**Background**

Schools teach how a solar panel gains by following the sun, but few have anything that moves. We want a desktop two-axis solar tracker kit: a small solar panel on a head that pans and tilts to face a lamp, with its own controller board. Pupils build and program it, then use it indoors for a lesson or two a week. We expect to sell 3,000 a year. It must be cheap, as schools buy by the class set.

**Goals**

- Pan through at least 160 degrees. Tilt from a lamp level with the head to one at least 75 degrees up.
- Notice an aiming error of 15 degrees on either axis.
- Light a small lamp from the panel alone.
- Stand unclamped in every position without tipping, and keep its position when the power goes off.
- Let pupils assemble it with hand tools, adhesives and a soldering iron. A worn drive must come out without breaking a glued joint.

**Constraints**

- Base no larger than 170 x 120 mm; the head may reach past it. Height in use at most 220 mm, cables included. Mass at most 250 g.
- Power from a USB port (5 V, 500 mA) through a USB-B socket, or from the 7 to 12 V adaptors that schools own (5.5 x 2.1 mm plug, centre positive).
- The controller keeps the common 68.6 x 53.3 mm form, with its usual socket rows and 3.2 mm holes at (13.97, 2.54), (15.24, 50.80), (66.04, 7.62) and (66.04, 35.56) from one corner, so that schools can fit their own.
- Dry rooms only.
- We are a small maker of school kits, with a laser cutter, a router, 3D printers, a small press and a packing bench. Regular suppliers do moulding, sheet metal, turned parts, circuit boards, hobby electronics and fasteners.

## Design

**What the head has to do**

1. **The loads are small.** Panel, carrier, sensors and braces come to about 60 g, with their centre about 30 mm from the tilt axis: 0.06 x 9.81 x 30 = 18 N mm. A 9 g micro servo stalls at 176 N mm. I allow a third of that, 59 N mm, so one servo type serves both axes. Its output bearing also carries the turning head, with up to 0.6 N x 25 mm = 15 N mm of bending in tracking. Whether it lasts at a lesson or two a week is to be tested; if not, the turntable needs a bearing of its own.

2. **Height decides where the boards go.** Stacking them under the head would save desk area. But the boards and their plugs stand 38.7 mm over the base, and the pan servo hangs 19.5 mm below its platform. The 22 mm standoffs would have to grow by 36 mm. The sensor plugs, at most 181 mm up, would then reach 217 mm and leave 3 mm for the cable's bend. The boards therefore stand beside the head on a 150 x 100 mm base.

**A frame that packs flat**

3. **The frame's flat pieces are 3 mm plywood, laser cut.** Moulding would need tools for ten shapes at only 3,000 kits a year. Acrylic also cuts well, but the carrier would weigh about 32 g against 19 g, and wood glue would not hold it. Plywood asks for through cuts only, so the pieces join by tenons one sheet thick. Mortises are 3.25 mm wide, which leaves room for glue and accepts a 3.2 mm sheet.

4. **The pan servo hangs in a 53 mm square platform** on four nylon standoffs, spline upward. Its 23 x 12.3 mm window leaves the case 0.8 and 0.5 mm of play. To come out, the servo must drop 10 mm, and a closed base would allow 2.5 mm. The base therefore has a diamond opening through which the servo passes.

**Tilting without hitting anything**

5. **The head swings between two uprights.** A single arm on the servo is simpler, but hangs the head's 0.6 N at 29 mm from the output bearing: 17 N mm of bending on it, before anyone touches it. Instead, one brace is screwed to the servo horn and an identical one turns on a 6 mm nylon bush. An M3 screw clamps the bush, not the brace, so the lock nut can be tight while the brace runs free with 0.5 mm of play.

6. **The axis sits 38 mm over the turntable and 12 mm below the carrier's middle.** At the middle, the carrier's lower edge would hang 42 mm below the axis and strike the turntable. Now it hangs 30 mm below and clears by 8 mm when upright. The carrier's back is 17 mm from the axis and the uprights end 14 mm above it, so the carrier lies flat with 3 mm to spare.

7. **The uprights are also the end stops,** at 13.5 degrees before upright and 12.9 past flat. The horn's 20 teeth can set it up to 9 degrees off, so tracking from 0 to 90 degrees reaches neither stop.

8. **The uprights stand 44 mm apart.** The servo measures 29.5 mm from case bottom to spline top, so it slips in between glued uprights and out again. Two cross rails keep them square.

**Seeing the lamp**

9. **Four photoresistors sit in the corners of a cross of vanes.** Bare sensors on one flat board would all lose the same 3 % at 15 degrees (cos 15 = 0.97) and show no difference. Sensors tilted outward would work, but need four angled seats. The vanes stand 20 mm high, and the nearest sensor edges lie 3.4 mm from their faces. Shade arrives at atan(3.4 / 20) = 10 degrees. At 15 degrees it reaches 20 x tan 15 = 5.4 mm and covers about 2 mm of a sensor.

10. **The sensors ride on a tongue above the panel,** so they always look where it looks. Each forms a divider with 1 kilohm, and six wires run to the shield.

**Power and boards**

11. **A plug-on shield puts a ground and a supply pin beside each signal,** so servos plug straight in. It stops short of the USB socket, which is 11 mm high, exactly the gap under the shield. A jumper feeds the servos from the controller. With it pulled, a screw terminal takes a separate supply.

12. **The adaptor input uses a linear regulator,** cheap and simple, which can shed about 1 W (an estimate). The kit draws 2.4 W / 5 V = 480 mA. After a diode that drops about 0.4 V, a 7.5 V adaptor costs 2.1 x 0.48 = 1.0 W, right at the limit. 9 V costs 1.7 W and 12 V costs 3.2 W.

**Making it**

- Ten plywood shapes, twelve pieces a kit: laser cut from one sheet thickness, holes before outlines.
- Controller, shield and sensor board: FR4, made and soldered by a board supplier. The model leaves out their chips, resistors, diode and regulator.
- Bought: two servos with horns, an 80 x 80 mm panel of 0.7 W, a green LED with built-in resistor, photoresistors, standoffs, spacers, bush, screws, wires, foam tape and feet. The 4 mm feet keep the 2.4 mm screw heads off the desk.

**Putting it together**

1. Fit feet and standoffs to the base. Screw the pan servo to the platform, and the platform to the standoffs.
2. Screw a horn under the turntable. Glue uprights and rails together and into it.
3. Centre the pan servo, press the turntable on and fit the centre screw from above. Only then fit the tilt servo, which crowds the screwdriver.
4. Screw the other horn to a brace. Glue braces and vanes into the carrier, and fix the sensor board with epoxy. Solder the LED's wires to the panel, pass them through the carrier, tape the panel on and fix the LED's leads with epoxy.
5. Centre the tilt servo and hold the carrier at 45 degrees. Slide the head onto the nearest tooth, then fit the horn screw, bush, washer, axle screw and lock nut.
6. Mount the controller on its 8 mm spacers, press on the shield and plug in the leads.

**Check against the brief**

- Pan, 160 degrees: met, 180. Cable drag over the full travel is to be tested.
- Tilt, 0 to 75 degrees: met, 0 to 90, once the program trims out the horn's tooth error. Untrimmed, the range can sit 9 degrees off.
- 15 degree error: shade falls from 10 degrees, so the geometry meets it. The voltage difference is to be tested.
- Lamp lit by the panel: not shown. It needs 5 V x 12 mA = 0.06 W, or 9 % of the panel's 0.7 W, which is a rating in full sun. A classroom lamp may give less. To be tested under one; if the LED stays dark, it must be a type for less current.
- Tipping: met. The head's centre stays within 25 mm of the pan axis in tracking and 30 mm at the tilt stops, and the nearest line of feet is 36 mm away.
- Holding with power off: to be tested. It rests on gear friction against 18 N mm.
- Assembly and drive change: met. Undoing screws and the lock nut releases both servos, and no glued joint is touched.
- Base: met, 150 x 100 mm against 170 x 120. Height: 181 mm over the plugs, which leaves 39 mm of the 220 for the cable. Its bend is drawn in one position only; it has to be measured with the head upright, and tied down if it stands higher. Mass: met, 190 g of 250, with 60 g left for the parts that the model leaves out.
- USB: met in part. It runs at 480 mA, but servo starts and stalls pass 500 mA. The shield needs a current limiter that keeps the kit under 500 mA. Its spread of about 10 % (an estimate) reaches below 480 mA, so the program must move one servo at a time. A sound port may give only 4.75 V, and cable and limiter can take 0.5 V of that (an estimate). That leaves 4.25 V, under the servos' 4.8 V minimum, so they must be a type rated from 4 V. Whether they still start has to be tested.
- 7 to 12 V adaptors: missed above 7.5 V with both servos running, and without margin at 7.5 V. The servos then need their own supply on the terminal. A switching regulator must replace the linear one: at 85 % efficiency (an estimate) it sheds 2.4 / 0.85 - 2.4 = 0.4 W, but costs more.
- Controller form: met, 68.6 x 53.3 mm, with the brief's four 3.2 mm holes and the usual socket rows.
- Dry rooms: met. Bare wood and open boards suit nothing else.
- Cost: not costed. Parts, boards and laser time have to be priced at 3,000 kits a year, and the buyer asked for a target price, before release.

Three more weak spots stay open. The servo terminal has no protection, so the jumper must be pulled before wiring it. With the switching regulator in, terminal and jumper must go; a school's own controller with a linear regulator must then run on USB. The pin rows are not keyed, so a plug can go on backwards: the shield needs keyed headers, and the leads need plugs to match. A program that ignores the tilt limits stalls the servo against the uprights. The limiter must cut off a lasting stall before the servo can burn a finger, after a time to be tested.

The model below still has the terminal, the jumper, the unkeyed pin rows and the 4.8 V servos, and no limiter or switching regulator. Release waits for all of these changes, the servos included.

design.py (build123d, millimetres) builds the pieces and their assembly, and ends with product, the parts list, where each made piece names the folder of its shop programs. Its other words: bodies: what moves as one, the first standing still; joins: how the copies of a body hold; joints: a tree, each at 0 in the pose drawn; holds_by: the pair that keeps a setting, or hand, or load; stops: copies that meet at the end of a range; cables: drawn only; order: each copy with the way it comes from, and how far; show: about six seconds of the product at work; yearly: how many are made in a year; spec: the ratings, loads, sizes and flows of such a product.

FILE: design.py
"""Desktop two-axis solar tracker kit: plywood pan and tilt head, two servos, three circuit boards."""
from math import acos, atan2, degrees, hypot

from build123d import *

PAN, TILT = -32, 25                     # from straight ahead; back from upright
PAN_TRAVEL, TILT_TRAVEL = 180, 90       # in tracking: about straight ahead; from upright to flat

# Plywood frame
T, PLAY, CORNER = 3, 0.25, 5
M3_HOLE, SERVO_HOLE, M2_HOLE = 3.2, 2.7, 2.2
BASE_L, BASE_W, PAN_X = 150, 100, -30
FOOT_D, FOOT_H, FOOT_INSET = 10, 4, 9
PLATFORM, POST_PITCH = 53, 44
POST_H, POST_AF = 22, 5.5
TABLE_L, TABLE_W, TABLE_R = 64, 54, 20
UPRIGHT_W, UPRIGHT_GAP = 29, 44
UPRIGHT_H, UPRIGHT_TENON = 52, 14
AXIS_Y, AXIS_H = -5, 38                 # tilt axis, from the middle of the turntable's top
REACH, DROP = 17, 12                    # tilt axis, behind the carrier's back and below its middle
RAIL_H, RAIL_Y, RAIL_TENON = 14, 8.5, 8
BRACE_L, BRACE_HEEL, BRACE_NOSE = 52, 8, 28
BRACE_TENON, BRACE_PITCH = 12, 32
BUSH_D, BUSH_L, RUN = 6, 15, 0.5
CARRIER_W, CARRIER_H, TONGUE_W, TONGUE_TOP = 100, 84, 32, 78
SLOT_W, SLOT_H, SLOT_Y = 24, 3, 74
CROSS_Y, EYE_X, EYE_Y, EYE, EYE_R = 54, 7.5, 7, 6.5, 2
VANE_H, VANE_L, VANE_R = 20, 26, 3
VANE_TENON, PEG, PEG_X = 8, 3, 6
WIRE_SLOT_L, WIRE_SLOT_W, WIRE_Y = 24, 8, -20

# Micro servo of the standard 9 g form; z = 0 is the top of its ears
CASE_L, CASE_W, CASE_X = 22.2, 11.8, 5.2
CASE_BOTTOM, CASE_TOP, BOSS_TOP, COVER = -19.5, 3.5, 7, 5
EAR_L, EAR_T, EAR_PITCH, EAR_HOLE = 32.2, 2.5, 28, 2
SPLINE_D, SPLINE_TEETH, SPLINE_TOP, SPLINE_HOLE = 4.8, 20, 10, 1.5
HORN_L, HORN_T, HORN_PITCH, HORN_HOLE, HUB_D = 32, 1.5, 20, 1.3, 7
HORN_TOP = SPLINE_TOP + HORN_T
WINDOW_L, WINDOW_W = 23, 12.3

# Solar panel and LED
PANEL, PANEL_T, CELL_BORDER, CELL_GAP, CELL_T = 80, 2.5, 3, 3, 0.3
PAD_X, PAD_T = 5, 0.5                   # solder pads on the panel's back
TAPE_L, TAPE_W, TAPE_T, TAPE_X = 60, 15, 1, 22
LED_AT, LED_ANGLE, LEAD_D = (-30, -CARRIER_H / 2), 140, 0.5  # where its leads leave the carrier
LED_LEAD, LED_TAIL = 8, 14              # the tails are bent up the carrier's back, between brace and upright

# Circuit boards; controller and shield share one origin, with x from the USB end
PCB_T, PCB_R, PITCH, PIN, PIN_HOLE = 1.6, 1, 2.54, 0.64, 1
GRIP = 0.03
STRIP_W, STRIP_H, PIN_UP, PIN_TAIL, SOCKET_H = 2.5, 2.5, 6, 3, 8.5
CONTROLLER_L, CONTROLLER_W, CONTROLLER_AT = 68.6, 53.3, (71.5, -33)
SPACER_H = 8                            # tapped through, under the controller
SHIELD_L, SHIELD_W = 56, 57
SHIELD_AT = (CONTROLLER_L - SHIELD_L / 2, CONTROLLER_W - SHIELD_W / 2)
# Holes and header rows (first pin, ways) of the standard 68.6 x 53.3 controller form
MOUNTS = [(13.97, 2.54), (15.24, 50.8), (66.04, 7.62), (66.04, 35.56)]
STACK = [((23.88, 50.8), 8), ((45.72, 50.8), 8), ((33.02, 2.54), 6), ((50.8, 2.54), 6)]
USB_AT, USB_L, USB_W, USB_H = (-7.5, 37.6), 16.5, 12, 11  # USB-B receptacle
JACK_AT, JACK_L, JACK_W, JACK_H, JACK_AXIS = (-4.5, 7.3), 14.2, 9, 11, 6.5  # for a 5.5 x 2.1 plug
USB_LUGS = [(10.3, -6), (10.3, 6)]      # solder tails, from the mouth
USB_PINS = [(15, -1.25), (15, 1.25), (13, 1.25), (13, -1.25)]
JACK_LUGS = [Location((13.7, 0), 90), Location((7.7, 0), 90), Location((10.7, -4.7), 0)]
CANS, CAN_D, CAN_H = [(15, 11), (22.5, 11)], 6.3, 5.4
# Ground, supply and signal strips on the shield
DIGITAL_X, DIGITAL_Y, ANALOG_X, ANALOG_Y, LINK_AT = (20, 45.5), 35.3, 29.3, 20.5, (20, 9)
DIGITAL = [((x, DIGITAL_Y - i * PITCH), 8) for x in DIGITAL_X for i in range(3)]
ANALOG = [((ANALOG_X, ANALOG_Y - i * PITCH), 6) for i in range(3)]
UPPER = [*DIGITAL, *ANALOG, (LINK_AT, 2)]
TERMINALS, TERMINAL_HOLE = [(19.3, 4.2), (19.3, -0.8)], 1.3  # 5.0 pitch
TERMINAL_L, TERMINAL_W, TERMINAL_H, CAGE, CAGE_Z = 7.6, 10, 10, 3.4, 1.5
SERVO_PLUG_H, WIRE_SOCKET_H, JUMPER_H = 14, 12, 6
SENSOR_W, SENSOR_L, SENSOR_Y = 26, 36, 5  # about the shade's cross
SENSOR_SLOT = (T + 0.6, VANE_TENON + 0.6, 0.5)
SENSOR_HEADER = ((-2.5 * PITCH, SLOT_Y - CROSS_Y), 6)
BEND_H, BEND_GAP = 4, 1                 # the right-angle pins over the board
LDR_D, LDR_FLATS, LDR_T, LDR_STAND, LDR_PITCH, LDR_HOLE = 5.1, 4.3, 2.2, 0.8, 3.4, 0.8

# M3 fasteners, to ISO 7045, 10511 and 7093
HEAD_H, NUT_H, LOCK_NUT_H, WASHER_T = 2.4, 2.4, 4, 0.8

SIDES = (-1, 1)
POSTS = [(i * POST_PITCH / 2, j * POST_PITCH / 2) for j in SIDES for i in SIDES]
EARS = [(CASE_X + i * EAR_PITCH / 2, 0) for i in SIDES]
HORN_HOLES = [(i * HORN_PITCH / 2, 0) for i in SIDES]
EYES = [(i * EYE_X, j * EYE_Y) for j in SIDES for i in SIDES]
FEET = [(i * (BASE_L / 2 - FOOT_INSET), j * (BASE_W / 2 - FOOT_INSET)) for j in SIDES for i in SIDES]
BRACE_X = UPRIGHT_GAP / 2 + HORN_TOP
LEAD_BEND = Pos(0, 0, -LED_LEAD) * Rot(0, LED_ANGLE, 0)
FOOT = (Align.CENTER, Align.MIN)
ON = (Align.CENTER, Align.CENTER, Align.MIN)
UNDER = (Align.CENTER, Align.CENTER, Align.MAX)
CUT = Mode.SUBTRACT

SKIRT, FRONT = CARRIER_H / 2 - DROP, UPRIGHT_W / 2 + AXIS_Y
REAR_Y, REAR_Z = UPRIGHT_W / 2 - CORNER - AXIS_Y, UPRIGHT_H - CORNER - AXIS_H
TILT_STOPS = (degrees(atan2(SKIRT, REACH) - acos(FRONT / hypot(SKIRT, REACH))),
              degrees(atan2(REAR_Z, -REAR_Y) - acos((REACH - CORNER) / hypot(REAR_Y, REAR_Z))))


def pins_of(*rows):
    return [(x + i * PITCH, y) for (x, y), ways in rows for i in range(ways)]


# ---- Plywood pieces

def make_base():
    with BuildPart() as base:
        with BuildSketch():
            RectangleRounded(BASE_L, BASE_W, CORNER)
            with Locations((PAN_X, 0)):
                RectangleRounded(PLATFORM, PLATFORM, CORNER, rotation=45, mode=CUT)
                with Locations(POSTS):
                    Circle(M3_HOLE / 2, mode=CUT)
            with Locations(Location(CONTROLLER_AT, 90)), Locations(MOUNTS):
                Circle(M3_HOLE / 2, mode=CUT)
        extrude(amount=T)
    return base.part


def servo_seat():
    """Window and screw slots, with the case hanging toward -y from the spline."""
    with BuildSketch() as seat:
        with Locations((CASE_X, 0)):
            Rectangle(WINDOW_L, WINDOW_W)
            SlotCenterToCenter(EAR_PITCH, SERVO_HOLE)
    return seat.sketch.rotate(Axis.Z, -90)


def horn_seat():
    """Centre hole and screw holes for a horn; the centre hole also runs on the pivot bush."""
    with BuildSketch() as seat:
        Circle((BUSH_D + RUN) / 2)
        with Locations(HORN_HOLES):
            Circle(M2_HOLE / 2)
    return seat.sketch


def make_platform():
    with BuildPart() as platform:
        with BuildSketch():
            RectangleRounded(PLATFORM, PLATFORM, CORNER)
            with Locations(POSTS):
                Circle(M3_HOLE / 2, mode=CUT)
            add(servo_seat(), mode=CUT)
        extrude(amount=T)
    return platform.part


def make_turntable():
    with BuildPart() as table:
        with BuildSketch():
            RectangleRounded(TABLE_L, TABLE_W, TABLE_R)
            add(horn_seat(), mode=CUT)
            with GridLocations(UPRIGHT_GAP + T, 0, 2, 1):  # mortises
                Rectangle(T + PLAY, UPRIGHT_TENON + PLAY, mode=CUT)
            with GridLocations(0, 2 * RAIL_Y, 1, 2):
                Rectangle(RAIL_TENON + PLAY, T + PLAY, mode=CUT)
        extrude(amount=T)
    return table.part


def upright_outline():
    with BuildSketch() as outline:
        Rectangle(UPRIGHT_W, UPRIGHT_H, align=FOOT)
        fillet(outline.vertices().group_by(Axis.Y)[-1], CORNER)
        Rectangle(UPRIGHT_TENON, 2 * T)
        with Locations((0, RAIL_H / 2)), GridLocations(2 * RAIL_Y, 0, 2, 1):
            Rectangle(T + PLAY, RAIL_TENON + PLAY, mode=CUT)
    return outline.sketch


def make_servo_upright():
    outline, seat = upright_outline(), servo_seat()
    with BuildPart() as upright:
        with BuildSketch():
            add(outline)
            with Locations((AXIS_Y, AXIS_H)):
                add(seat, mode=CUT)
        extrude(amount=T)
    return upright.part


def make_pivot_upright():
    with BuildPart() as upright:
        with BuildSketch():
            add(upright_outline())
            with Locations((AXIS_Y, AXIS_H)):
                Circle(M3_HOLE / 2, mode=CUT)
        extrude(amount=T)
    return upright.part


def make_cross_rail():
    with BuildPart() as rail:
        with BuildSketch():
            Rectangle(UPRIGHT_GAP, RAIL_H, align=FOOT)
            Rectangle(RAIL_TENON, 2 * T)
            with Locations((0, RAIL_H / 2)):
                Rectangle(UPRIGHT_GAP + 2 * T, RAIL_TENON)
        extrude(amount=T)
    return rail.part


def make_side_brace():
    with BuildPart() as brace:
        with BuildSketch() as outline:
            half = [(BRACE_NOSE / 2, -BRACE_HEEL), (BRACE_L / 2, REACH - BRACE_HEEL), (BRACE_L / 2, REACH)]
            Polygon(*half, *[(-x, y) for x, y in reversed(half)], align=None)
            fillet(outline.vertices().sort_by(Axis.Y)[:4], CORNER)
            with Locations((0, REACH)), GridLocations(BRACE_PITCH, 0, 2, 1):
                Rectangle(BRACE_TENON, T, align=FOOT)
            add(horn_seat(), mode=CUT)
        extrude(amount=T)
    return brace.part


def make_carrier():
    with BuildPart() as carrier:
        with BuildSketch() as outline:
            Rectangle(CARRIER_W, CARRIER_H)
            Rectangle(TONGUE_W, TONGUE_TOP, align=FOOT)
            fillet(outline.vertices(), CORNER)
            with Locations((0, SLOT_Y)):
                Rectangle(SLOT_W, SLOT_H, mode=CUT)
            with Locations((0, CROSS_Y)):
                with Locations(EYES):
                    RectangleRounded(EYE, EYE, EYE_R, mode=CUT)
                with GridLocations(2 * PEG_X, 0, 2, 1):
                    Rectangle(PEG + PLAY, T + PLAY, mode=CUT)
                Rectangle(T + PLAY, VANE_TENON + PLAY, mode=CUT)
            with Locations((0, -DROP)), GridLocations(2 * BRACE_X + T, BRACE_PITCH, 2, 2):  # under the panel
                Rectangle(T + PLAY, BRACE_TENON + PLAY, mode=CUT)
            with Locations((0, WIRE_Y)):
                SlotOverall(WIRE_SLOT_L, WIRE_SLOT_W, mode=CUT)
        extrude(amount=T)
    return carrier.part


def make_upright_vane():
    with BuildPart() as vane:
        with BuildSketch() as outline:
            Rectangle(VANE_L, VANE_H, align=FOOT)
            fillet(outline.vertices().group_by(Axis.Y)[-1], VANE_R)
            Rectangle(VANE_TENON, 2 * (T + PCB_T))
            with Locations((0, VANE_H)):
                Rectangle(T + PLAY, VANE_H + PLAY, mode=CUT)
        extrude(amount=T)
    return vane.part


def make_cross_vane():
    with BuildPart() as vane:
        with BuildSketch() as outline:
            Rectangle(TONGUE_W, VANE_H, align=FOOT)
            fillet(outline.vertices().group_by(Axis.Y)[-1], VANE_R)
            with GridLocations(2 * PEG_X, 0, 2, 1):
                Rectangle(PEG, 2 * T)
            Rectangle(T + PLAY, VANE_H + PLAY, mode=CUT)
        extrude(amount=T)
    return vane.part


# ---- Bare circuit boards

def bare_board(centre, length, width, *holes):
    with BuildPart() as board:
        with BuildSketch():
            with Locations(centre):
                RectangleRounded(length, width, PCB_R)
            for d, places in holes:
                with Locations(places):
                    Circle(d / 2, mode=CUT)
        extrude(amount=PCB_T)
    return board.part


def make_controller():
    with BuildPart() as board:
        add(bare_board((CONTROLLER_L / 2, CONTROLLER_W / 2), CONTROLLER_L, CONTROLLER_W,
                       (M3_HOLE, MOUNTS), (PIN_HOLE, pins_of(*STACK))))
        with BuildSketch():
            with Locations(USB_AT):
                with Locations(USB_LUGS):
                    Circle(2.3 / 2)
                with Locations(USB_PINS):
                    Circle(0.9 / 2)
            with Locations(JACK_AT), Locations(JACK_LUGS):
                SlotOverall(3, 1)
        extrude(amount=PCB_T, mode=CUT)
    return board.part


def make_shield():
    return bare_board(SHIELD_AT, SHIELD_L, SHIELD_W,
                      (M3_HOLE, MOUNTS[1:2]), (PIN_HOLE, pins_of(*STACK, *UPPER)), (TERMINAL_HOLE, TERMINALS))


def make_sensor_board():
    leads = [(x + i * LDR_PITCH / 2, y) for x, y in EYES for i in SIDES]
    with BuildPart() as board:
        add(bare_board((0, SENSOR_Y), SENSOR_W, SENSOR_L, (PIN_HOLE, pins_of(SENSOR_HEADER)), (LDR_HOLE, leads)))
        with BuildSketch():
            RectangleRounded(*SENSOR_SLOT)
        extrude(amount=PCB_T, mode=CUT)
    return board.part


# ---- Bought units

def make_servo():
    with BuildPart() as servo:
        with BuildSketch(Plane.XY.offset(CASE_BOTTOM)), Locations((CASE_X, 0)):
            RectangleRounded(CASE_L, CASE_W, 0.8)
        extrude(amount=CASE_TOP - CASE_BOTTOM)
        with BuildSketch(Plane.XY.offset(CASE_BOTTOM + COVER)), Locations((CASE_X, 0)):  # seam of the bottom cover
            Rectangle(CASE_L, CASE_W)
            RectangleRounded(CASE_L - 0.5, CASE_W - 0.5, 0.6, mode=CUT)
        extrude(amount=0.3, mode=CUT)
        with BuildSketch():
            with Locations((CASE_X, 0)):
                RectangleRounded(EAR_L, CASE_W, 1)
            with Locations(EARS):
                Circle(EAR_HOLE / 2, mode=CUT)
        extrude(amount=-EAR_T)
        with BuildSketch():
            Circle(CASE_W / 2 - 0.2)
            with Locations((CASE_W / 2, 0)):
                Circle(2.8)
        extrude(amount=BOSS_TOP)
        Cylinder(SPLINE_D / 2 + 0.05, BOSS_TOP, align=ON, mode=CUT)
    return servo.part


def spline():
    with BuildSketch() as teeth:
        Polygon(*[Vector(SPLINE_D / 2 - 0.25 * (i % 2), 0).rotate(Axis.Z, i * 180 / SPLINE_TEETH)
                  for i in range(2 * SPLINE_TEETH)], align=None)
    return teeth.sketch


def make_servo_shaft():
    with BuildPart() as shaft:
        Cylinder(SPLINE_D / 2, BOSS_TOP, align=ON)
        extrude(spline(), amount=SPLINE_TOP)
        with Locations((0, 0, SPLINE_TOP)):
            Hole(SPLINE_HOLE / 2, 6)
    return shaft.part


def make_horn():
    with BuildPart() as horn:
        with BuildSketch(Plane.XY.offset(SPLINE_TOP)) as arms:
            Polygon((-HORN_L / 2, -2.2), (0, -HUB_D / 2), (HORN_L / 2, -2.2),
                    (HORN_L / 2, 2.2), (0, HUB_D / 2), (-HORN_L / 2, 2.2), align=None)
            fillet(arms.vertices(), 2)
            with Locations(HORN_HOLES):
                Circle(HORN_HOLE / 2, mode=CUT)
        extrude(amount=HORN_T)
        with Locations((0, 0, HORN_TOP)):
            Cylinder(HUB_D / 2, HORN_TOP - BOSS_TOP - 0.3, align=UNDER)
            Hole(M2_HOLE / 2)
        extrude(spline(), amount=SPLINE_TOP, mode=CUT)
    return horn.part


CELL_W, CELL_H = PANEL - 2 * CELL_BORDER, PANEL / 2 - CELL_BORDER - CELL_GAP / 2
CELLS = [(0, i * (CELL_H + CELL_GAP) / 2, PANEL_T - CELL_T) for i in SIDES]


def make_solar_panel():
    with BuildPart() as panel:
        Box(PANEL, PANEL, PANEL_T, align=ON)
        fillet(panel.edges().group_by(Axis.Z)[-1], 1.8)
        with Locations(CELLS):
            Box(CELL_W, CELL_H, CELL_T, align=ON, mode=CUT)
        with Locations((-PAD_X, WIRE_Y), (PAD_X, WIRE_Y)):
            Cylinder(2, PAD_T, align=UNDER)
    return panel.part


def block(length, width, height):
    with BuildPart() as plain:
        Box(length, width, height, align=ON)
    return plain.part


def make_led():  # 3 mm lamp
    with BuildPart() as led:
        Cylinder(1.5, 5.3, align=ON)
        fillet(led.edges().sort_by(Axis.Z)[-1], 1.4)
        Cylinder(1.9, 1, align=ON)
    return led.part


def make_led_lead():
    with BuildPart() as lead:
        Box(LEAD_D, LEAD_D, LED_LEAD, align=UNDER)
        with Locations(LEAD_BEND):
            Box(LEAD_D, LEAD_D, LED_TAIL, align=ON)
    return lead.part


def make_photoresistor():
    with BuildPart() as cell:
        with BuildSketch(Plane.XY.offset(LDR_STAND)):
            Circle(LDR_D / 2)
            Rectangle(LDR_D + 1, LDR_FLATS, mode=Mode.INTERSECT)
        extrude(amount=LDR_T)
        fillet(cell.edges().group_by(Axis.Z)[-1], 0.6)
        with Locations((0, 0, LDR_STAND)), GridLocations(LDR_PITCH, 0, 2, 1):
            Cylinder(LEAD_D / 2, LDR_STAND + PIN_TAIL, align=UNDER)
    return cell.part


def housing(ways, height, depth):
    """A 2.54 pitch moulding with a square way for each pin, from its underside."""
    with BuildPart() as body:
        with Locations(((ways - 1) * PITCH / 2, 0)):
            Box((ways - 1) * PITCH + STRIP_W, STRIP_W, height, align=ON)
        chamfer(body.edges().filter_by(Axis.Z), 0.25)
        with Locations(pins_of(((0, 0), ways))):
            Box(PIN - GRIP, PIN - GRIP, depth, align=ON, mode=CUT)
    return body.part


def make_angled_pin():
    with BuildPart() as pin:
        Box(PIN, PIN, PIN_TAIL + BEND_H + PIN / 2, align=ON)
        with Locations((0, (BEND_GAP + PIN_UP) / 2, PIN_TAIL + BEND_H)):
            Box(PIN, BEND_GAP + PIN_UP, PIN)
    return pin.part


def make_socket(ways):
    """Mouths at z = 0; the contacts' tails beyond its far end are drawn with the body"""
    with BuildPart() as socket:
        add(housing(ways, SOCKET_H, PIN_UP + 0.5))
        with Locations((0, 0, SOCKET_H)), Locations(pins_of(((0, 0), ways))):
            Box(PIN, PIN / 2, PIN_TAIL, align=ON)
    return socket.part


def make_plug(ways, height):
    with BuildPart() as plug:
        add(housing(ways, height, PIN_UP + 0.5))
        with Locations(pins_of(((0, 0), ways))):
            with Locations((0, 0, height)):  # wire entry
                Box(1.7, 1.7, 1, align=UNDER, mode=CUT)
            with Locations((0, -STRIP_W / 2, height / 2)):  # latch window
                Box(1.4, 0.8, height / 2, mode=CUT)
    return plug.part


def make_jumper():
    with BuildPart() as jumper:
        add(housing(2, JUMPER_H, JUMPER_H))
        with Locations((PITCH / 2, 0, JUMPER_H)):
            Box(PITCH + 1.2, 1.2, 1, align=UNDER, mode=CUT)
    return jumper.part


def make_usb_shell():
    with BuildPart() as shell:
        with BuildSketch(Plane.YZ):
            RectangleRounded(USB_W, USB_H, 0.6, align=FOOT)
        extrude(amount=USB_L)
        with BuildSketch(Plane.YZ) as mouth:
            with Locations((0, USB_H / 2)):
                Rectangle(8.5, 7.8)
            chamfer(mouth.vertices().group_by(Axis.Y)[-1], 1.5)
        extrude(amount=9, mode=CUT)
        chamfer(shell.faces().sort_by(Axis.X)[0].inner_wires()[0].edges(), 0.8)
        with Locations((0, 0, 1)):
            with Locations(USB_LUGS):
                Box(1.8, 0.4, PIN_TAIL + 1, align=UNDER)
            with Locations(USB_PINS):
                Cylinder(0.3, PIN_TAIL + 1, align=UNDER)
    return shell.part


def make_usb_tongue():
    with BuildPart() as tongue:
        with BuildSketch(Plane.YZ.offset(0.5)):
            with Locations((0, USB_H / 2)):
                Rectangle(5.6, 3.2)
                with GridLocations(2.5, 3.2, 2, 2):
                    Rectangle(1, 0.8, mode=CUT)
        extrude(amount=8.5)
    return tongue.part


def make_jack():
    with BuildPart() as jack:
        with BuildSketch(Plane.YZ):
            Rectangle(JACK_W - 1, JACK_AXIS, align=FOOT)
            with Locations((0, JACK_AXIS)):
                Circle((JACK_W - 1) / 2)
        extrude(amount=JACK_L)
        with BuildSketch(Plane.YZ):
            Rectangle(JACK_W, JACK_H, align=FOOT)
        extrude(amount=3.5)
        with BuildSketch(Plane.YZ), Locations((0, JACK_AXIS)):
            Circle(6.3 / 2)
        extrude(amount=10, mode=CUT)
        with Locations((0, 0, 2)), Locations(JACK_LUGS):
            Box(2.2, 0.4, PIN_TAIL + 2, align=UNDER)
        with Locations(JACK_LUGS[2] * Pos(0, 0.5, 2)):
            Box(2.2, 1.4, 0.4, align=ON)
    return jack.part

def make_terminal():
    with BuildPart() as terminal:
        with Locations((Vector(TERMINALS[0]) + Vector(TERMINALS[1])) / 2):
            Box(TERMINAL_L, TERMINAL_W, TERMINAL_H, align=ON)
            with Locations((0, 0, TERMINAL_H)):  # seam between the poles
                Box(TERMINAL_L, 0.4, 1.5, align=UNDER, mode=CUT)
        chamfer(terminal.edges().filter_by(Axis.Y).group_by(Axis.Z)[-1], 1.5)
        with Locations(TERMINALS):
            with Locations((-0.5, 0, CAGE_Z)):  # wire mouth
                Box(TERMINAL_L - 1, CAGE, CAGE, align=ON, mode=CUT)
            with Locations((0, 0, CAGE_Z)):  # screw well
                Cylinder(CAGE / 2 - 0.1, TERMINAL_H, align=ON, mode=CUT)
            Cylinder(0.5, CAGE_Z, align=ON, mode=CUT)
            with Locations((-TERMINAL_L / 2, 0, 0)):  # slit under the mouth
                Box(2, 0.8, CAGE_Z, align=ON, mode=CUT)
    return terminal.part


def make_terminal_clamp():
    with BuildPart() as clamp:
        with BuildSketch(Plane.YZ), Locations((0, CAGE_Z + CAGE / 2)):
            Rectangle(CAGE, CAGE)
            Rectangle(CAGE - 0.8, CAGE - 1.4, mode=CUT)
        extrude(amount=TERMINAL_L / 2 - 1, both=True)
        with Locations((0, 0, CAGE_Z + CAGE)):
            Cylinder(CAGE / 2 - 0.2, TERMINAL_H - 1 - CAGE_Z - CAGE, align=ON)
        with Locations((0, 0, TERMINAL_H - 1)):
            Box(CAGE, 0.6, 0.8, align=UNDER, mode=CUT)
        with Locations((0, 0, CAGE_Z)):
            Cylinder(0.5, CAGE_Z + PIN_TAIL, align=UNDER)
    return clamp.part


def make_can():
    with BuildPart() as can:
        Cylinder(CAN_D / 2, CAN_H, align=ON)
        fillet(can.edges().sort_by(Axis.Z)[-1], 0.5)
        Box(CAN_D + 0.3, CAN_D + 0.3, 0.8, align=ON)
    return can.part


def make_round(d, length, bore=0):
    with BuildPart() as rod:
        Cylinder(d / 2, length, align=ON)
        if bore:
            Hole(bore / 2)
    return rod.part


def make_hexagon(flats, length, thread):
    with BuildPart() as hexagon:
        with BuildSketch():
            RegularPolygon(flats / 2, 6, major_radius=False)
            Circle(thread / 2, mode=CUT)
        extrude(amount=length)
    return hexagon.part


def make_lock_nut(flats, hexagon_h, height, thread):
    with BuildPart() as nut:
        add(make_hexagon(flats, hexagon_h, thread))
        Cylinder(0.95 * flats / 2, height, align=ON)
        Hole(thread / 2)
    return nut.part


def make_foot():
    with BuildPart() as foot:
        Cone(FOOT_D / 2 - 0.8, FOOT_D / 2, FOOT_H, align=UNDER)
    return foot.part


def make_screw(d, length, head_d, head_h, point=0):
    with BuildPart() as screw:
        Cylinder(head_d / 2, head_h, align=ON)
        fillet(screw.edges().sort_by(Axis.Z)[-1], head_h / 2)
        Cylinder(d / 2, length, align=UNDER)
        if point:
            chamfer(screw.edges().sort_by(Axis.Z)[0], d / 2 - 0.2, point, reference=screw.faces().sort_by(Axis.Z)[0])
        with Locations((0, 0, head_h)), PolarLocations(0, 2, angular_range=180):
            Box(d, d / 4, head_h / 2, align=UNDER, mode=CUT)
    return screw.part


# ---- Places

FLIP, ACROSS, UP = Rot(180, 0, 0), Location(Plane.YZ), Location(Plane.XZ)
base = Pos(0, 0, FOOT_H)
posts = base * Pos(PAN_X, 0, T)
platform = posts * Pos(0, 0, POST_H)
pan_servo = platform * Rot(0, 0, -90)
pan_horn = platform * Rot(0, 0, PAN)
table = pan_horn * Pos(0, 0, HORN_TOP)
axle = table * Pos(0, AXIS_Y, T + AXIS_H)
tilt_servo = axle * Pos(UPRIGHT_GAP / 2, 0, 0) * Rot(0, 90, 0)
pivot = axle * Pos(-UPRIGHT_GAP / 2 - T, 0, 0) * Rot(0, -90, 0)
head = axle * Rot(90 - TILT, 0, 0)
tilt_horn = head * Pos(UPRIGHT_GAP / 2, 0, 0) * ACROSS
carrier = head * Pos(0, DROP, REACH)
panel = carrier * Pos(0, 0, T + TAPE_T)
led = carrier * Pos(*LED_AT, -LEAD_D / 2) * Rot(0, 0, LED_ANGLE) * Rot(-90, 0, 0) * Pos(0, 0, LED_LEAD)
sensor = carrier * Pos(0, CROSS_Y, 0) * Rot(0, 180, 0)
sensor_header = sensor * Pos(*SENSOR_HEADER[0], PCB_T)
spacers = base * Pos(*CONTROLLER_AT, T) * Rot(0, 0, 90)
controller = spacers * Pos(0, 0, SPACER_H)
shield = controller * Pos(0, 0, PCB_T + SOCKET_H + STRIP_H)
plugs = shield * Pos(0, 0, PCB_T + STRIP_H)
sockets = {n: [controller * Pos(*p, PCB_T + SOCKET_H) * FLIP for p, ways in STACK if ways == n] for n in (8, 6)}
strips = [(shield * Pos(*p) * FLIP, ways) for p, ways in STACK] + [(shield * Pos(*p, PCB_T), ways) for p, ways in UPPER]
servo_plugs = [plugs * Pos(DIGITAL_X[1] + i * PITCH, DIGITAL_Y) * Rot(0, 0, -90) for i in range(2)]  # D7 tilt, D6 pan
head_sockets = [sensor_header * Pos(i * PITCH, BEND_GAP, BEND_H) * Rot(0, 0, 180) * Rot(90, 0, 0) for i in range(6)]
shield_sockets = [plugs * Pos(*p) * Rot(0, 0, -90)  # ground, 5 V, A0 to A3
                  for p in [ANALOG[0][0], ANALOG[1][0], *pins_of((ANALOG[2][0], 4))]]
servos, horns = (pan_servo, tilt_servo), (pan_horn, tilt_horn)

if __name__ == "__main__":
    rail, brace, servo, shaft, horn = make_cross_rail(), make_side_brace(), make_servo(), make_servo_shaft(), make_horn()
    standoff, spacer = make_hexagon(POST_AF, POST_H, 3), make_hexagon(POST_AF, SPACER_H, 3)
    post_screw, board_screw = make_screw(3, 10, 5.6, HEAD_H), make_screw(3, 6, 5.6, HEAD_H)
    servo_screw, horn_screw = make_screw(2.5, 8, 4.8, 2.1, point=2), make_screw(2, 6, 3.8, 1.7, point=1.6)
    cell, tape, lead = block(CELL_W, CELL_H, CELL_T), block(TAPE_W, TAPE_L, TAPE_T), make_led_lead()
    photoresistor, can, foot = make_photoresistor(), make_can(), make_foot()
    wire_socket, servo_plug = make_plug(1, WIRE_SOCKET_H), make_plug(3, SERVO_PLUG_H)
    strip = {n: housing(n, STRIP_H, STRIP_H) for n in (2, 6, 8)}
    pin, angled_pin, clamp = block(PIN, PIN, PIN_TAIL + STRIP_H + PIN_UP), make_angled_pin(), make_terminal_clamp()
    socket = {n: make_socket(n) for n in (6, 8)}
    assembly = Compound(children=[
        base * make_base(),  # Base-1
        *[base * Pos(p) * foot for p in FEET],  # Foot
        *[posts * Pos(p) * standoff for p in POSTS],  # Standoff
        platform * make_platform(),  # Platform-1
        *[base * Pos(PAN_X, 0) * Pos(p) * FLIP * post_screw for p in POSTS],  # Standoff screw
        *[platform * Pos(*p, T) * post_screw for p in POSTS],  # Standoff screw
        *[s * servo for s in servos],  # Servo
        *[h * shaft for h in horns],  # Servo shaft
        *[s * Pos(*p, T) * servo_screw for s in servos for p in EARS],  # Servo screw
        *[h * horn for h in horns],  # Horn
        *[h * Pos(0, 0, HORN_TOP) * horn_screw for h in horns],  # Horn screw
        *[h * Pos(*p, HORN_TOP + T) * horn_screw for h in horns for p in HORN_HOLES],  # Horn bolt
        table * make_turntable(),  # Turntable-1
        table * Pos(UPRIGHT_GAP / 2, 0, T) * ACROSS * make_servo_upright(),  # Servo upright-1
        table * Pos(-UPRIGHT_GAP / 2 - T, 0, T) * ACROSS * make_pivot_upright(),  # Pivot upright-1
        *[table * Pos(0, i * RAIL_Y + T / 2, T) * UP * rail for i in SIDES],  # Cross rail
        pivot * make_round(BUSH_D, BUSH_L, M3_HOLE),  # Pivot bush-1
        pivot * Pos(0, 0, BUSH_L) * make_round(9, WASHER_T, M3_HOLE),  # Axle washer-1
        pivot * Pos(0, 0, BUSH_L + WASHER_T) * make_screw(3, 25, 5.6, HEAD_H),  # Axle screw-1
        pivot * Pos(0, 0, -T) * FLIP * make_lock_nut(5.5, NUT_H, LOCK_NUT_H, 3),  # Axle nut-1
        *[head * Pos(x, 0, 0) * ACROSS * brace for x in (BRACE_X, -BRACE_X - T)],  # Side brace
        carrier * make_carrier(),  # Carrier-1
        carrier * Pos(-T / 2, CROSS_Y, T) * ACROSS * make_upright_vane(),  # Upright vane-1
        carrier * Pos(0, CROSS_Y + T / 2, T) * UP * make_cross_vane(),  # Cross vane-1
        *[carrier * Pos(i * TAPE_X, 0, T) * tape for i in SIDES],  # Foam tape
        panel * make_solar_panel(),  # Solar panel-1
        *[panel * Pos(p) * cell for p in CELLS],  # Solar cell
        led * make_led(),  # LED-1
        *[led * Pos(i * PITCH / 2, 0) * lead for i in SIDES],  # LED lead
        sensor * make_sensor_board(),  # Sensor board-1
        *[sensor * Pos(p) * FLIP * photoresistor for p in EYES],
        sensor_header * strip[6],  # Angled header-1
        *[sensor_header * Pos(i * PITCH, 0, -PIN_TAIL) * angled_pin for i in range(6)],  # Angled pin
        *[spacers * Pos(p) * spacer for p in MOUNTS],  # Board spacer
        controller * make_controller(),  # Controller-1
        *[spacers * Pos(*p, -T) * FLIP * board_screw for p in MOUNTS],  # Board screw
        *[controller * Pos(*p, PCB_T) * board_screw for p in MOUNTS],  # Board screw
        controller * Pos(*USB_AT, PCB_T) * make_usb_shell(),  # USB socket-1
        controller * Pos(*USB_AT, PCB_T) * make_usb_tongue(),  # USB tongue-1
        controller * Pos(*JACK_AT, PCB_T) * make_jack(),  # Barrel jack-1
        controller * Pos(*JACK_AT, PCB_T + JACK_AXIS) * ACROSS * Pos(0, 0, 1) * make_round(2, 9),  # Jack pin-1
        *[controller * Pos(*p, PCB_T) * can for p in CANS],  # Capacitor
        *[p * socket[8] for p in sockets[8]],  # Eight way socket
        *[p * socket[6] for p in sockets[6]],  # Six way socket
        shield * make_shield(),  # Shield-1
        *[p * strip[8] for p, ways in strips if ways == 8],  # Eight way header
        *[p * strip[6] for p, ways in strips if ways == 6],  # Six way header
        *[p * strip[2] for p, ways in strips if ways == 2],  # Two way header
        *[p * Pos(i * PITCH, 0, -PIN_TAIL) * pin for p, ways in strips for i in range(ways)],  # Header pin
        shield * Pos(0, 0, PCB_T) * make_terminal(),  # Screw terminal-1
        *[shield * Pos(*p, PCB_T) * clamp for p in TERMINALS],  # Terminal clamp
        plugs * Pos(LINK_AT) * make_jumper(),  # Jumper-1
        *[p * servo_plug for p in servo_plugs],  # Servo plug
        *[p * wire_socket for p in head_sockets + shield_sockets],  # Wire socket
    ])


def at(place, *point):
    return list((place * Pos(*point)).position)


def way(place, *vector):
    return list((Rot(place.orientation) * Pos(*vector)).position)


def copies(name, *numbers):
    return [f"{name}-{n}" for n in numbers]


def put(names, place, *vector, travel=30):
    return {"put": names, "from": way(place, *vector), "travel": travel}


def group(name, first, *steps):
    return {"group": name, "steps": [{"put": first}, *steps]}


def ply(folder):
    return {"folder": folder, "material": "plywood", "finish": "plywood"}


def bought(name, finish, material, grams, **more):
    return {"bought": name, "finish": finish, "material": material, "grams": grams, **more}


def tapped(d, pitch, top, bottom):
    return [{"male": False, "d": d, "pitch": pitch, "from": [0, 0, top], "to": [0, 0, bottom]}]


def ribbon(d, colours, starts, run, ends):
    """Wires side by side. starts, ends: (body, place) a wire, leaving along its z; run: (body, point, spread)."""
    wires = []
    for i, (colour, (first, a), (last, b)) in enumerate(zip(colours, starts, ends)):
        side = (i - (len(colours) - 1) / 2) * d
        path = [a.position, *[Vector(p) + Vector(s).normalized() * side for _, p, s in run], b.position]
        between = [[body, list(path[k + 1]), list((path[k + 2] - path[k]).normalized())] for k, (body, _, _) in enumerate(run)]
        wires.append({"d": d, "finish": f"{colour} plastic",
                      "through": [[first, list(path[0]), way(a, 0, 0, 1)], *between, [last, list(path[-1]), way(b, 0, 0, -1)]]})
    return wires


def servo_lead(body, servo, run, plug):
    """Ground, supply and signal, from the spline end of the case to the plug."""
    starts = [(body, servo * Pos(CASE_X - CASE_L / 2, i * WIRE_D, CASE_BOTTOM + COVER / 2) * Rot(0, -90, 0)) for i in (1, 0, -1)]
    ends = [("frame", plug * Pos(i * PITCH, 0, SERVO_PLUG_H - 1)) for i in range(3)]
    return ribbon(WIRE_D, ["#4a2418", "#b8281c", "#e8891a"], starts, run, ends)


WIRE_D, X = 1.2, (1, 0, 0)
sensor_cable = ribbon(  # 300 long
    WIRE_D, ["#12905e", "#153f9c", "#55309e", "#a9a6ad", "#ececec", "#1a1a1a"],
    [("head", p * Pos(0, 0, WIRE_SOCKET_H - 1)) for p in head_sockets],
    [("head", (-5, 29, 184), (-1, 1, -1)), ("turret", (11, 58, 165), (-1, 1, -1)), ("frame", (33, 104, 120), (-1, 2, 0)),
     ("frame", (53, 112, 75), (0, 1, -1)), ("frame", (67, 80, 51), (1, 1, -2)), ("frame", (65, 28, 52), (2, 1, -1))],
    [("frame", p * Pos(0, 0, WIRE_SOCKET_H - 1)) for p in shield_sockets])
pan_lead = servo_lead(
    "frame", pan_servo,
    [("frame", (-20, 14, 13), (0, 0, -1)), ("frame", (5, 20, 14), (0, 0, -1)), ("frame", (19, 43, 12), (0, 0, -1)),
     ("frame", (30, 50, 21), (1, 0, -1)), ("frame", (22, 54, 29), (0, 0, -1)), ("frame", (4, 52, 38), (1, 0, 0)),
     ("frame", (14, 42, 57), (0, 0, -1)), ("frame", (29, 28, 61), (1, 0, -1))], servo_plugs[1])
tilt_lead = servo_lead(
    "turret", tilt_servo,
    [("turret", at(axle, 5, 10, 11), way(axle, 1, 0, 0)), ("turret", at(axle, 14, 25, -5), way(axle, 1, 0, 0)),
     ("turret", at(axle, 28, 22, -26), way(axle, 1, 0, 0)), ("turret", at(axle, 34, 9, -34), way(axle, 1, 0, 0)),
     ("frame", (6, -19, 38), X), ("frame", (15, -31, 35), (1, 1, 1)),
     ("frame", (31, -38, 32), (0, 1, 2)), ("frame", (43, -31, 38), (2, -1, 1)), ("frame", (43, -9, 49), X),
     ("frame", (40, 7, 53), X)], servo_plugs[0])
led_wires = ribbon(
    1, ["#b8281c", "#1a1a1a"],
    [("head", led * Pos(i * PITCH / 2, 0) * LEAD_BEND * Pos(0, 0, LED_TAIL)) for i in SIDES],
    [("head", at(carrier, -24, WIRE_Y, -1), way(carrier, 0, -1, 0)), ("head", at(carrier, -12, WIRE_Y, -3), way(carrier, 0, -1, 0))],
    [("head", panel * Pos(-i * PAD_X, WIRE_Y, -PAD_T) * FLIP) for i in SIDES])

WAYS, WORD = [ways for _, ways in strips], {8: "Eight", 6: "Six", 2: "Two"}
HEADERS = [f"{WORD[n]} way header-{WAYS[:i + 1].count(n)}" for i, n in enumerate(WAYS)]
PINS = [copies("Header pin", *range(sum(WAYS[:i]) + 1, sum(WAYS[:i + 1]) + 1)) for i in range(len(WAYS))]
SOCKETS = [*copies("Eight way socket", 1, 2), *copies("Six way socket", 1, 2)]
ANGLED_PINS, HEAD_SOCKETS = copies("Angled pin", *range(1, 7)), copies("Wire socket", *range(1, 7))
SHIELD_SOCKETS = copies("Wire socket", *range(7, 13))
STRIP, ANGLED, TERMINAL = "pin header strip 2.54", "right-angle pin header 1 x 6, 2.54", "screw terminal, 2 poles at 5.0, 10 A"
SERVO = "micro servo 9 g, 4.8 to 6 V, 1.8 kgf cm"
SOLAR = "epoxy solar panel 80 x 80, 5 V 0.7 W"
LAMP = "green LED 3 mm with built-in resistor, 5 V 12 mA"
STAINLESS = {"finish": "stainless", "material": "stainless steel 304"}  # A2 screws

product = {
    "name": "Two-axis solar tracker kit",
    "yearly": 3000,
    "pieces": {
        "Base": ply("base"), "Platform": ply("platform"), "Turntable": ply("turntable"),
        "Servo upright": ply("servo_upright"), "Pivot upright": ply("pivot_upright"), "Cross rail": ply("cross_rail"),
        "Side brace": ply("side_brace"), "Carrier": ply("carrier"),
        "Upright vane": ply("upright_vane"), "Cross vane": ply("cross_vane"),
        "Controller": {"folder": "controller", "material": "FR4", "finish": "#123a6b plastic"},
        "Shield": {"folder": "shield", "material": "FR4", "finish": "#123a6b plastic"},
        "Sensor board": {"folder": "sensor_board", "material": "FR4", "finish": "black plastic"},
        "Servo": bought(SERVO, "#24262b plastic", "ABS", 8.5),
        "Servo shaft": bought(SERVO, "white plastic", "PA6", 0.5),
        "Horn": bought("two-arm servo horn, 4.8 spline", "white plastic", "PA6", 0.4),
        "Solar panel": bought(SOLAR, "#08090d plastic", "FR4", 22),  # laminate under clear epoxy
        "Solar cell": bought(SOLAR, "#0c1c45 plastic", "glass", 2),
        "Foam tape": bought("double-sided foam tape 15 x 60 x 1", "black foam", "foam", 0.2),
        "LED": bought(LAMP, "#1ed62a plastic", "acrylic", 0.1),
        "LED lead": bought(LAMP, "tin", "copper", 0.05),
        "Photoresistor": bought("photoresistor 5 mm, 5 to 10 kohm at 10 lux", "#b9bdb0 plastic", "ceramic", 0.2),
        "USB socket": bought("USB-B receptacle, right angle", "nickel", "brass C260", 3),
        "USB tongue": bought("USB-B receptacle, right angle", "white plastic", "PBT-GF30", 0.3),
        "Barrel jack": bought("DC barrel jack 5.5 x 2.1, 2 A", "black plastic", "PBT-GF30", 1.2),
        "Jack pin": bought("DC barrel jack 5.5 x 2.1, 2 A", "nickel", "brass C260", 0.2),
        "Capacitor": bought("electrolytic capacitor 47 uF 25 V, 6.3 x 5.4", "aluminium", "aluminium 1050-H14", 0.3),
        "Eight way socket": bought("socket strip 1 x 8, 2.54", "black plastic", "PBT-GF30", 0.7),
        "Six way socket": bought("socket strip 1 x 6, 2.54", "black plastic", "PBT-GF30", 0.5),
        "Eight way header": bought(STRIP, "black plastic", "PBT-GF30", 0.15),
        "Six way header": bought(STRIP, "black plastic", "PBT-GF30", 0.1),
        "Two way header": bought(STRIP, "black plastic", "PBT-GF30", 0.05),
        "Header pin": bought(STRIP, "tin", "brass C260", 0.04),
        "Angled header": bought(ANGLED, "black plastic", "PBT-GF30", 0.1),
        "Angled pin": bought(ANGLED, "tin", "brass C260", 0.05),
        "Screw terminal": bought(TERMINAL, "#1450c8 plastic", "PA6", 0.6),
        "Terminal clamp": bought(TERMINAL, "nickel", "brass C260", 0.5),
        "Jumper": bought("jumper link 2.54", "#e8cf1c plastic", "PBT-GF30", 0.1),
        "Servo plug": bought("three-way crimp plug 2.54", "black plastic", "PA6", 0.4),
        "Wire socket": bought("single crimp socket 2.54", "black plastic", "PA6", 0.15),
        "Standoff": bought("nylon hexagon standoff M3 x 22", "black plastic", "PA6", 0.5, threads=tapped(3, 0.5, POST_H, 0)),
        "Board spacer": bought("steel hexagon standoff M3 x 8, black", "blackened steel", "11SMnPb30", 1.2, threads=tapped(3, 0.5, SPACER_H, 0)),
        "Pivot bush": bought("nylon spacer 6 x 3.2 x 15", "black plastic", "PA6", 0.3),
        "Axle washer": bought("large washer ISO 7093 M3", "zinc steel", "mild steel S235", 0.35),
        "Standoff screw": {"bought": "ISO7045 M3x10", **STAINLESS}, "Board screw": {"bought": "ISO7045 M3x6", **STAINLESS},
        "Axle screw": {"bought": "ISO7045 M3x25", **STAINLESS}, "Axle nut": {"bought": "ISO10511 M3"},
        "Servo screw": {"bought": "TAPPING 2.5x8"},  # from the spline's side, through the plywood into the servo's ears
        "Horn bolt": {"bought": "TAPPING 2x6"}, "Horn screw": {"bought": "TAPPING 2x6"},  # into the moulded holes of horn and shaft
        "Foot": {"bought": "FOOT 10x4"},
    },
    "bodies": {
        "frame": ["Base-1"],
        "turret": ["Turntable-1", "Servo shaft-1", "Horn-1", "Horn screw-1", "Servo upright-1", "Pivot upright-1",
                   *copies("Cross rail", 1, 2), "Servo-2", *copies("Servo screw", 3, 4), *copies("Horn bolt", 1, 2),
                   "Pivot bush-1", "Axle washer-1", "Axle screw-1", "Axle nut-1"],
        "head": ["Carrier-1", "Servo shaft-2", "Horn-2", "Horn screw-2", *copies("Horn bolt", 3, 4),
                 *copies("Side brace", 1, 2), "Upright vane-1", "Cross vane-1", *copies("Foam tape", 1, 2),
                 "Solar panel-1", *copies("Solar cell", 1, 2), "LED-1", *copies("LED lead", 1, 2),
                 "Sensor board-1", *copies("Photoresistor", 1, 2, 3, 4), "Angled header-1", *ANGLED_PINS, *HEAD_SOCKETS],
    },
    "joins": [
        *[[p, "Turntable-1", "glue"] for p in ["Servo upright-1", "Pivot upright-1", *copies("Cross rail", 1, 2)]],
        *[[r, u, "glue"] for r in copies("Cross rail", 1, 2) for u in ["Servo upright-1", "Pivot upright-1"]],
        *[[f, "Base-1", "glue"] for f in copies("Foot", 1, 2, 3, 4)],
        *[[p, "Carrier-1", "glue"] for p in [*copies("Side brace", 1, 2), "Upright vane-1", "Cross vane-1"]],
        *[[p, "Carrier-1", "glue"] for p in ["Sensor board-1", *copies("LED lead", 1, 2)]],  # two-part epoxy
        *[[c, "Solar panel-1", "glue"] for c in copies("Solar cell", 1, 2)],  # potted in the panel's epoxy as sold
        *[[t, p, "glue"] for t in copies("Foam tape", 1, 2) for p in ["Carrier-1", "Solar panel-1"]],
        *[[p, "Sensor board-1", "solder"] for p in [*copies("Photoresistor", 1, 2, 3, 4), *ANGLED_PINS]],
        *[[p, "Controller-1", "solder"] for p in ["USB socket-1", "Barrel jack-1", *copies("Capacitor", 1, 2), *SOCKETS]],
        *[[p, "Shield-1", "solder"] for p in [*sum(PINS, []), *copies("Terminal clamp", 1, 2)]],
        *[[p, body, "press"] for body, row in zip(HEADERS, PINS) for p in row],
        # The rest are sprung contacts, pushed on and pulled off by hand
        *[[p, body, "press"] for body, row in [*zip(SOCKETS, PINS), ("Jumper-1", PINS[-1])] for p in row],
        *[[f"Servo plug-{i + 1}", row[i], "press"] for i in range(2) for row in PINS[7:10]],
        *[[s, p, "press"] for s, p in zip(HEAD_SOCKETS + SHIELD_SOCKETS, [*ANGLED_PINS, PINS[10][0], PINS[11][0], *PINS[12]])],
    ],
    "joints": [
        {"name": "pan", "type": "hinge", "on": "frame", "moves": "turret", "at": at(table, 0, 0, 0), "axis": [0, 0, 1],
         "range": [-PAN_TRAVEL / 2 - PAN, PAN_TRAVEL / 2 - PAN], "holds_by": ["Servo-1", "Servo shaft-1"]},
        {"name": "tilt", "type": "hinge", "on": "turret", "moves": "head", "at": at(axle, 0, 0, 0), "axis": way(axle, -1, 0, 0),
         "range": [t - TILT for t in TILT_STOPS], "holds_by": ["Servo-2", "Servo shaft-2"]},
    ],

    "stops": [{"joint": "tilt", "at": t - TILT, "between": ["Carrier-1", "Servo upright-1"]} for t in TILT_STOPS],
    "cables": sensor_cable + pan_lead + tilt_lead + led_wires,
    "spec": {"volts": 5, "watts": 2.4, "ip": 0, "size": [166, 106, 177], "grams": 190,  # an open model for indoors
             "work": [{"drive": j, "by": "motor", "out": j, "travel": t, "newtons": 59, "rated": 176}
                      for j, t in (("pan", PAN_TRAVEL), ("tilt", TILT_TRAVEL))]},
    "order": [
        {"put": ["Base-1"]},
        put(copies("Foot", 1, 2, 3, 4), base, 0, 0, -1),
        put(copies("Standoff", 1, 2, 3, 4), base, 0, 0, 1),
        put(copies("Standoff screw", 1, 2, 3, 4), base, 0, 0, -1),
        group("pan stage", ["Platform-1"],
              put(["Servo-1", "Servo shaft-1"], base, 0, 0, -1),
              put(copies("Servo screw", 1, 2), base, 0, 0, 1)),
        put(["@pan stage"], base, 0, 0, 1),
        put(copies("Standoff screw", 5, 6, 7, 8), base, 0, 0, 1),
        group("table", ["Turntable-1"],
              put(["Horn-1"], base, 0, 0, -1),
              put(copies("Horn bolt", 1, 2), base, 0, 0, 1)),
        group("yoke", ["Servo upright-1"],
              put(copies("Cross rail", 1, 2), axle, -1, 0, 0),
              put(["Pivot upright-1"], axle, -1, 0, 0),
              put(["@table"], base, 0, 0, -1)),
        put(["@yoke"], base, 0, 0, 1),  # straight ahead, with the pan servo at mid travel
        put(["Horn screw-1"], base, 0, 0, 1, travel=75),
        {"put": ["Servo-2", "Servo shaft-2"], "path": [way(axle, -12, 0, 0), way(axle, 0, 0, 40)]},
        put(copies("Servo screw", 3, 4), axle, 1, 0, 0),
        group("sensor", ["Sensor board-1"],
              put(copies("Photoresistor", 1, 2, 3, 4), carrier, 0, 0, 1),
              put(["Angled header-1", *ANGLED_PINS], carrier, 0, 0, -1)),
        group("driven brace", ["Side brace-1"],
              put(["Horn-2"], axle, -1, 0, 0),
              put(copies("Horn bolt", 3, 4), axle, 1, 0, 0)),
        group("cradle", ["Carrier-1"],
              put(["@driven brace"], carrier, 0, 0, -1),
              put(["Side brace-2"], carrier, 0, 0, -1),
              put(["Upright vane-1"], carrier, 0, 0, 1),
              put(["Cross vane-1"], carrier, 0, 0, 1),
              put(["@sensor"], carrier, 0, 0, -1),
              put(copies("Foam tape", 1, 2), carrier, 0, 0, 1),
              put(["Solar panel-1", *copies("Solar cell", 1, 2)], carrier, 0, 0, 1),
              put(["LED-1", *copies("LED lead", 1, 2)], carrier, 0, 0, -1)),
        # On the nearest tooth, with the carrier at 45 degrees and the tilt servo at mid travel
        {"put": ["@cradle"], "path": [way(carrier, 4, 0, 0), way(carrier, 0, 0, 60)]},
        put(["Horn screw-2"], axle, 1, 0, 0),
        put(["Pivot bush-1"], axle, -1, 0, 0),
        put(["Axle washer-1"], axle, -1, 0, 0),
        put(["Axle screw-1"], axle, -1, 0, 0),
        {"put": ["Axle nut-1"], "path": [way(axle, 8, 0, 0), way(axle, 0, 40, 0)]},
        group("controller", ["Controller-1"],
              put(copies("Capacitor", 1, 2), base, 0, 0, 1),
              put(["USB socket-1", "USB tongue-1"], base, 0, 0, 1),
              put(["Barrel jack-1", "Jack pin-1"], base, 0, 0, 1),
              put(SOCKETS, base, 0, 0, 1)),
        put(copies("Board spacer", 1, 2, 3, 4), base, 0, 0, 1),
        put(copies("Board screw", 1, 2, 3, 4), base, 0, 0, -1),
        put(["@controller"], base, 0, 0, 1),
        put(copies("Board screw", 5, 6, 7, 8), base, 0, 0, 1),
        group("shield", ["Shield-1"],
              *[put([body, *row], place, 0, 0, 1) for body, row, (place, _) in zip(HEADERS, PINS, strips)],
              put(["Screw terminal-1", *copies("Terminal clamp", 1, 2)], base, 0, 0, 1),
              put(["Jumper-1"], base, 0, 0, 1)),
        put(["@shield"], base, 0, 0, 1),
        *[put([p], base, 0, 0, 1) for p in copies("Servo plug", 1, 2) + SHIELD_SOCKETS],
        *[put([p], carrier, 0, 1, 0) for p in HEAD_SOCKETS],
    ],
    "show": [
        {"light": True, "seconds": 0.5},
        {"move": {"pan": -40, "tilt": -15}, "seconds": 1},
        {"move": {"pan": 32, "tilt": 55}, "seconds": 1.5},
        {"move": {"pan": 100, "tilt": -10}, "seconds": 1.5},
        {"move": {"pan": 0, "tilt": 0}, "seconds": 1.5},
    ],
}
